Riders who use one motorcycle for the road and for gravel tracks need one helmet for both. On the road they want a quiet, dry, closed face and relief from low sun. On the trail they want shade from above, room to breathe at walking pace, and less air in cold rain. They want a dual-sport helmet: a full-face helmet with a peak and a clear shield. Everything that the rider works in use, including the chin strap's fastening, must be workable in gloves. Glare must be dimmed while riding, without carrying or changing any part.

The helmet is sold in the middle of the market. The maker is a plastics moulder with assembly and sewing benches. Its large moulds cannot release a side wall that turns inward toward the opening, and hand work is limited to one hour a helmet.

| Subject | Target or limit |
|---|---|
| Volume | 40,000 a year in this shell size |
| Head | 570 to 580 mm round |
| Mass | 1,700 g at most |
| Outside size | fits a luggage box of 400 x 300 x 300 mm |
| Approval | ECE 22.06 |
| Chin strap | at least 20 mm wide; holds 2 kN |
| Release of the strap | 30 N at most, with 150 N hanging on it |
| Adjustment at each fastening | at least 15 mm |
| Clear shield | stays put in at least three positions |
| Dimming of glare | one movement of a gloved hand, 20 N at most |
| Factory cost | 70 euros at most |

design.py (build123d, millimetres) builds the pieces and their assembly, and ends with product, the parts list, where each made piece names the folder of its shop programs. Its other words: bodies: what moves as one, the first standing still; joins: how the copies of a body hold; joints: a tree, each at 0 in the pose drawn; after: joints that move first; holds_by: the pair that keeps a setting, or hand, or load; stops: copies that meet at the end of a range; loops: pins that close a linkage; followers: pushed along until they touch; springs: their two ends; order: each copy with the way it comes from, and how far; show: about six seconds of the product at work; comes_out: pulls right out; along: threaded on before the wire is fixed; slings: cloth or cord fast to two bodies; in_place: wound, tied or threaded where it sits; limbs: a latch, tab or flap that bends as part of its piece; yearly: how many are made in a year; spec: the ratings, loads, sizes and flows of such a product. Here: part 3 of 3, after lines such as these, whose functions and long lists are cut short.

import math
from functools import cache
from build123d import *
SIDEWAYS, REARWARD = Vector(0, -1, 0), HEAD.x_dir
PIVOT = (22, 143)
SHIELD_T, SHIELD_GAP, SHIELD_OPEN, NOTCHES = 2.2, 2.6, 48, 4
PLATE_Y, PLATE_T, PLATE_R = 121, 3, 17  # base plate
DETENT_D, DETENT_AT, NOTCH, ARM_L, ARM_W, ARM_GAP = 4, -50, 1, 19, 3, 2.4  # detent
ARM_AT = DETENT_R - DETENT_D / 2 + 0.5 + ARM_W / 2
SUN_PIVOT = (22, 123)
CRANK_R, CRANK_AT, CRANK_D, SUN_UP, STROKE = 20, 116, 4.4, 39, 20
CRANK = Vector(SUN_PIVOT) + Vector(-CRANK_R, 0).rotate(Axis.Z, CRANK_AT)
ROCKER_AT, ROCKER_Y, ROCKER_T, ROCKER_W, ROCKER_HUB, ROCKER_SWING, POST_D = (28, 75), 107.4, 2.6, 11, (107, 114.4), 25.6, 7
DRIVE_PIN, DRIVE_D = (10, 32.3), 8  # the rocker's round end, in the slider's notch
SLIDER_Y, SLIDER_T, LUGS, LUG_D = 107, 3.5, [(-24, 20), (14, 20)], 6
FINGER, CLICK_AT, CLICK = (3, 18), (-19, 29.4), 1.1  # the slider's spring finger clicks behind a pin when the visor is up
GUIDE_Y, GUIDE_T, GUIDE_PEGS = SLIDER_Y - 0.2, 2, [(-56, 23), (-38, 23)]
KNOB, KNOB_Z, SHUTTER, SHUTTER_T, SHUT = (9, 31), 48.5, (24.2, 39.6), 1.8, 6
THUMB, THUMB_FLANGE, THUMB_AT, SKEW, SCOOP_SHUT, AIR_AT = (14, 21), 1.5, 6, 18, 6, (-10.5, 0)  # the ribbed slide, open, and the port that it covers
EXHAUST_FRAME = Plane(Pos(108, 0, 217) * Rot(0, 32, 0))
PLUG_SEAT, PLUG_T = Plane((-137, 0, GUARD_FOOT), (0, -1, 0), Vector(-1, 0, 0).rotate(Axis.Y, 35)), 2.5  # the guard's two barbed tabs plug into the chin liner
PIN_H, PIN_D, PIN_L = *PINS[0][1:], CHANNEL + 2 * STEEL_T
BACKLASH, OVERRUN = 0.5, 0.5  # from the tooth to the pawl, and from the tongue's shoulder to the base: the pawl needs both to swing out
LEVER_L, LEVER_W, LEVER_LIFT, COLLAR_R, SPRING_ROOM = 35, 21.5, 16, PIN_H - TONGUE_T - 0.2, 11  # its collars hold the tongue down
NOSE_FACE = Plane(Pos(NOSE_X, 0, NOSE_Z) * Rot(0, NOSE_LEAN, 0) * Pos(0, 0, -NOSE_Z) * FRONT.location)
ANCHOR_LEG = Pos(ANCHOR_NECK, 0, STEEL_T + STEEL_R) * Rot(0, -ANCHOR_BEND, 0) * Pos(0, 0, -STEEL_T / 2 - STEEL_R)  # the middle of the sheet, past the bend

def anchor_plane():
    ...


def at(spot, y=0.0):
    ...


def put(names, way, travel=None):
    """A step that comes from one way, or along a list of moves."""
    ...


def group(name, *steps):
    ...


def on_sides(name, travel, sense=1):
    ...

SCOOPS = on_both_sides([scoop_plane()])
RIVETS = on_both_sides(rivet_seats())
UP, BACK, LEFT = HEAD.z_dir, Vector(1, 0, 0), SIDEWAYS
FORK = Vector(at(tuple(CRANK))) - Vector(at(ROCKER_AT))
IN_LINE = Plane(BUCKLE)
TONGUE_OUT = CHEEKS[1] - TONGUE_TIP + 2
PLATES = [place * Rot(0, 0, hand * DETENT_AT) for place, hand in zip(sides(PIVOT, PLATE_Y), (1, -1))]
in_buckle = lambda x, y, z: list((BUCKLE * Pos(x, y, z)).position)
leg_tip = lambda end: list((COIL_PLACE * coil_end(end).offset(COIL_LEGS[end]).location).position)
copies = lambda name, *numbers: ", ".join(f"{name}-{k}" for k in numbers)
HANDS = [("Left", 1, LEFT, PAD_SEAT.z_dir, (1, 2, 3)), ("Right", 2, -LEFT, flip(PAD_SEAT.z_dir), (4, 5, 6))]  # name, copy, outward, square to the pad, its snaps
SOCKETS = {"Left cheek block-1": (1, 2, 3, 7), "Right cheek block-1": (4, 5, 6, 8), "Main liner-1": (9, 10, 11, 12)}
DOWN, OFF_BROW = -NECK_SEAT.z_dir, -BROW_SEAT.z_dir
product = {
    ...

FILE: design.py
    "joins": [
        *([f"{name}-1", "Shell-1", "glue"] for name in ("Eye-port seal", "Bottom trim", "Chin cover", "Chin filter", "Left scoop", "Right scoop", "Exhaust", "Slider guide",
                                                       "Crown liner", "Main liner", "Chin liner", "Left cheek block", "Right cheek block")),
        *([f"{name}-{k}", "Eye-port seal-1" if name == "Brow mesh" else "Shell-1", "glue"] for name in ("Chin mesh", "Side mesh", "Rear mesh", "Brow mesh", "Scoop felt") for k in (1, 2)),
        *([name, "Shell-1", "press"] for name in ("Side insert-1", "Side insert-2", "Top insert-1")),
        ["Breath guard-1", "Chin liner-1", "snap"],
        *([f"{cloth}-1", f"{to}-1", "sew"] for cloth, to in (("Crown cover", "Crown pad"), ("Crown pad", "Brow strip"), ("Headband", "Crown cover"), ("Neck roll cover", "Neck plate"), ("Chin curtain", "Neck plate"))),
        *(join for liner, snaps in SOCKETS.items() for n in snaps for join in ([f"Snap socket-{n}", liner, "glue"], [f"Snap stud-{n}", f"Snap socket-{n}", "snap"])),
        *(join for side, k, *_ in HANDS for join in (
            ["Sun visor-1", f"{side} carrier-1", "snap"], [f"{side} cheek cover-1", f"Pad backing-{k}", "sew"], [f"Ear cloth-{k}", f"{side} cheek cover-1", "sew"],
            *([f"Strap rivet-{n}", f"Strap anchor-{k}", "stake"] for n in (2 * k - 1, 2 * k)))),
        ["Lever pin-1", "Buckle base-1", "stake"], ["Stop pin-1", "Buckle base-1", "stake"],
        ["Left strap-1", "Strap anchor-1", "tie"], ["Left strap-1", "Buckle base-1", "tie"], ["Right strap-1", "Strap anchor-2", "tie"],
        ["Right strap-1", "Strap slide-1", "tie"], ["Pull tab-1", "Buckle lever-1", "tie"], ["Throat flap-1", "Left strap-1", "sew"]],
    "joints": [
        {"name": "shield", "type": "hinge", "on": "helmet", "moves": "shield", "at": at(PIVOT), "axis": [0, 1, 0], "range": [-SHIELD_OPEN, 0], "holds_by": ["Ear ring-1", "Shield-1"]},
        {"name": "slider", "type": "slide", "on": "helmet", "moves": "slider", "at": at(LUGS[0], -GUIDE_Y), "axis": [1, 0, 0], "range": [0, STROKE], "holds_by": ["Hub ring-1", "Left carrier-1"]},
        {"name": "rocker", "type": "hinge", "on": "helmet", "moves": "rocker", "at": at(ROCKER_AT, -ROCKER_Y), "axis": list(LEFT), "range": [0, ROCKER_SWING]},
        {"name": "sun visor", "type": "hinge", "on": "helmet", "moves": "sun visor", "at": at(SUN_PIVOT), "axis": [0, 1, 0], "range": [0, SUN_UP], "holds_by": ["Hub ring-1", "Left carrier-1"]},
        {"name": "shutter", "type": "slide", "on": "helmet", "moves": "shutter", "at": list(NOSE_FACE.from_local_coords((0, KNOB_Z))), "axis": list(NOSE_FACE.y_dir), "range": [0, SHUT], "holds_by": ["Chin filter-1", "Chin shutter-1"]},
        *({"name": f"{side.lower()} vent", "type": "slide", "on": "helmet", "moves": f"{side.lower()} vent", "at": list(plane.origin), "axis": list(-plane.x_dir), "range": [0, SCOOP_SHUT],
           "holds_by": [f"Scoop felt-{k}", f"{side} scoop slide-1"]} for (side, k, *_), plane in zip(HANDS, SCOOPS)),
        {"name": "lever", "type": "hinge", "on": "helmet", "moves": "lever", "at": in_buckle(0, 0, PIN_H), "axis": list(IN_LINE.y_dir), "range": [0, LEVER_LIFT]},  # with the tongue out, the pawl sinks on to the floor
        {"name": "tongue", "type": "slide", "on": "helmet", "moves": "tongue", "at": in_buckle(0, 0, 0), "axis": list(IN_LINE.x_dir), "range": [-OVERRUN, TONGUE_OUT], "after": {"lever": LEVER_LIFT}, "comes_out": True,
         "holds_by": ["Buckle lever-1", "Tongue-1"]}],  # going in, the teeth lift the pawl by themselves
    "stops": [{"joint": joint, "at": end, "between": pair} for joint, ends, pair in (
        ("shield", (-SHIELD_OPEN, 0), ["Shield-1", "Left base plate-1"]), ("slider", (0, STROKE), ["Slider-1", "Slider guide-1"]), ("shutter", (0, SHUT), ["Chin shutter-1", "Chin cover-1"]),
        *((f"{side.lower()} vent", (0, SCOOP_SHUT), [f"{side} scoop slide-1", f"{side} scoop-1"]) for side, *_ in HANDS),
        ("lever", (0,), ["Buckle lever-1", "Tongue-1"]), ("lever", (LEVER_LIFT,), ["Buckle lever-1", "Stop pin-1"]), ("tongue", (-OVERRUN,), ["Tongue-1", "Buckle base-1"])) for end in ends],
    "loops": [{"between": pair, "type": "slot", "at": at(pin, -ROCKER_Y - ROCKER_T / 2), "axis": [0, 1, 0], "along": list(way)}
              for pair, pin, way in ((["slider", "rocker"], DRIVE_PIN, (0, 0, 1)), (["rocker", "sun visor"], tuple(CRANK), FORK.normalized()))],
    "limbs": [*({"name": f"{side} detent", "of": f"{side.title()} base plate-1", "box": [[hand * ARM_AT - 2.6, -3, -0.1], [hand * ARM_AT + 2.6, ARM_L - 2.5, 6]],
                 "at": list((place * Pos(hand * ARM_AT, ARM_L - 2.5, PLATE_T / 2)).position), "axis": list(LEFT), "range": [0, 3.6]} for side, hand, place in zip(("left", "right"), (1, -1), PLATES)),
              {"name": "click", "of": "Slider-1", "box": [[CLICK_AT[0] - 3, CLICK_AT[1] - 4.5, -0.1], [CLICK_AT[0] + FINGER[1] - 1, CLICK_AT[1] + 3, SLIDER_T + 0.1]],
               "at": [CLICK_AT[0] + FINGER[1] - 1, -SLIDER_Y - SLIDER_T / 2, CLICK_AT[1] + 0.4 - FINGER[0] / 2], "axis": list(LEFT), "range": [0, 3.8]}],
    "followers": [{"joint": limb, "between": [limb, on], "toward": -1} for limb, on in (("left detent", "Shield-1"), ("right detent", "Shield-1"), ("click", "Slider guide-1"))],
    "slings": [["Right strap-1", "helmet", "tongue"]],
    "springs": [{"copy": "Buckle spring-1", "from": ["helmet", leg_tip(1)], "to": ["lever", leg_tip(0)]}],
    "order": [
        put("Shell", UP, 0), *on_sides("Side insert", 10), put("Top insert", UP, 10),
        *on_sides("Chin mesh", 20), *on_sides("Side mesh", 20), put("Rear mesh-1, Rear mesh-2", REARWARD, 20),
        group("sun visor", put("Sun visor", UP, 0), put("Left carrier, Right carrier", BACK, 30), *on_sides("Hub ring", 10)), put("@sun visor", -UP, 260),
        put("Left base plate", LEFT, 30), put("Right base plate", -LEFT, 30), put("Crown liner", -UP, 280), put("Main liner", -UP, 220),
        put(copies("Snap socket", 9, 10), DOWN, 15), put(copies("Snap socket", 11, 12), OFF_BROW, 15), put("Chin liner", [(80, 0, 0), (0, 0, -90)]),
        group("retention", put("Buckle base", UP, 0), put("Tongue", IN_LINE.x_dir, TONGUE_OUT), put("Stop pin", -IN_LINE.y_dir, 35), put("Buckle lever", IN_LINE.z_dir, 25),
              put("Buckle spring", IN_LINE.z_dir, 25), put("Lever pin", -IN_LINE.y_dir, 35), put("Strap anchor-1, Strap anchor-2, Strap slide", UP, 30),
              {"put": ["Left strap-1", "Right strap-1", "Pull tab-1"], "in_place": "threaded"}, put("Throat flap", UP, 20)),
        put(copies("Anchor washer", 1, 2), -LEFT, 10), put(copies("Anchor washer", 3, 4), LEFT, 10), put("@retention", -UP, 150),
        put(copies("Strap rivet", 1, 2), RIVETS[0].z_dir, 20), put(copies("Strap rivet", 3, 4), RIVETS[2].z_dir, 20),
        group("drive", put("Slider guide", LEFT, 0), put("Slider", LEFT, 20), put(copies("Slider washer", 1, 2), -LEFT, 10), put(copies("Slider screw", 1, 2), -LEFT, 12), put("Rocker", LEFT, 20)),
        put("@drive", [LEFT * -2.7, REARWARD * 12 - UP * 130]), put("Guide screw", LEFT, 15),
        *(step for side, k, out, square, snaps in HANDS for step in (
            group(f"{side} block", put(f"{side} cheek block", out, 0), put(copies("Snap socket", *snaps), -square, 15), put(f"Snap socket-{6 + k}", DOWN, 15)),
            put(f"@{side} block", [out * -22, UP * -130]))),  # the limp straps hang out of the neck meanwhile
        put("Eye-port seal", -REARWARD, 150), *on_sides("Brow mesh", 20), put("Breath guard", [PLUG_SEAT.y_dir * 14, BACK * 22, DOWN * 150]), put("Bottom trim", -UP, 40),
        group("lining", put("Crown pad", UP, 0), put("Crown cover", -UP, 180), put("Headband", -UP, 120), put("Brow strip", OFF_BROW, 20), put(copies("Snap stud", 11, 12), OFF_BROW, 10)),
        put("@lining", [OFF_BROW * 6, -UP * 45, DOWN * 25, -UP * 150]),
        *(step for side, k, _, square, snaps in HANDS for step in (
            group(f"{side} pad", put(f"Pad backing-{k}", square, 0), put(copies("Snap stud", *snaps), -square, 10), put(f"{side} cheek pad", -square, 10), put(f"{side} cheek cover", -square, 25),
                  put(f"Ear cloth-{k}", -square, 25)), put(f"@{side} pad", -square, 20))),
        group("collar", put("Neck plate", UP, 0), put(copies("Snap stud", 7, 8, 9, 10), DOWN, 10), put("Neck roll", DOWN, 10), put("Neck roll cover", DOWN, 25), put("Chin curtain", DOWN, 10)),
        put("@collar", DOWN, 40),
        put("Chin filter", NOSE_FACE.z_dir, 20), group("chin vent", put("Chin cover", BACK, 0), put("Chin shutter", -NOSE_FACE.z_dir, 80)), put("@chin vent", NOSE_FACE.z_dir, 80),
        *(step for (side, k, *_), plane in zip(HANDS, SCOOPS) for step in (put(f"Scoop felt-{k}", plane.z_dir, 10), put(f"{side} scoop slide", plane.z_dir, 10), put(f"{side} scoop", plane.z_dir, 30))),
        put("Exhaust", EXHAUST_FRAME.z_dir, 30),
        *on_sides("Ear ring", 10), put("Shield", Vector(-1, 0, 0).rotate(Axis.Y, SHIELD_OPEN), 180), *on_sides("Shield bush", 15),
        put("Peak", UP, 160), *on_sides("Rosette", 10), *on_sides("Side screw", 25), put("Top screw", UP, 20)],
    "show": [{"move": {"slider": STROKE}, "seconds": 1.2}, {"move": {"shield": -SHIELD_OPEN}, "seconds": 1.4},
             {"move": {"slider": 0, "shutter": SHUT, "left vent": SCOOP_SHUT, "right vent": SCOOP_SHUT}, "seconds": 1.2},
             {"move": {"shield": 0, "shutter": 0, "left vent": 0, "right vent": 0}, "seconds": 1.4}, {"move": {"lever": LEVER_LIFT}, "seconds": 0.4}, {"move": {"lever": 0}, "seconds": 0.4}],
    "spec": {"size": [358, 271, 270], "grams": 1796,  # with liners of EPS
             "work": [{"drive": "slider", "by": "finger", "out": "sun visor", "travel": SUN_UP}],
             "loads": [{"on": "Buckle base-1", "newtons": 1200, "way": list(IN_LINE.z_dir)}, {"on": "Tongue-1", "newtons": 2000, "way": list(IN_LINE.x_dir)},
                       {"on": "Strap anchor-1", "newtons": 2000, "way": list(Plane(anchor_plane().location * ANCHOR_LEG).x_dir)}]}}
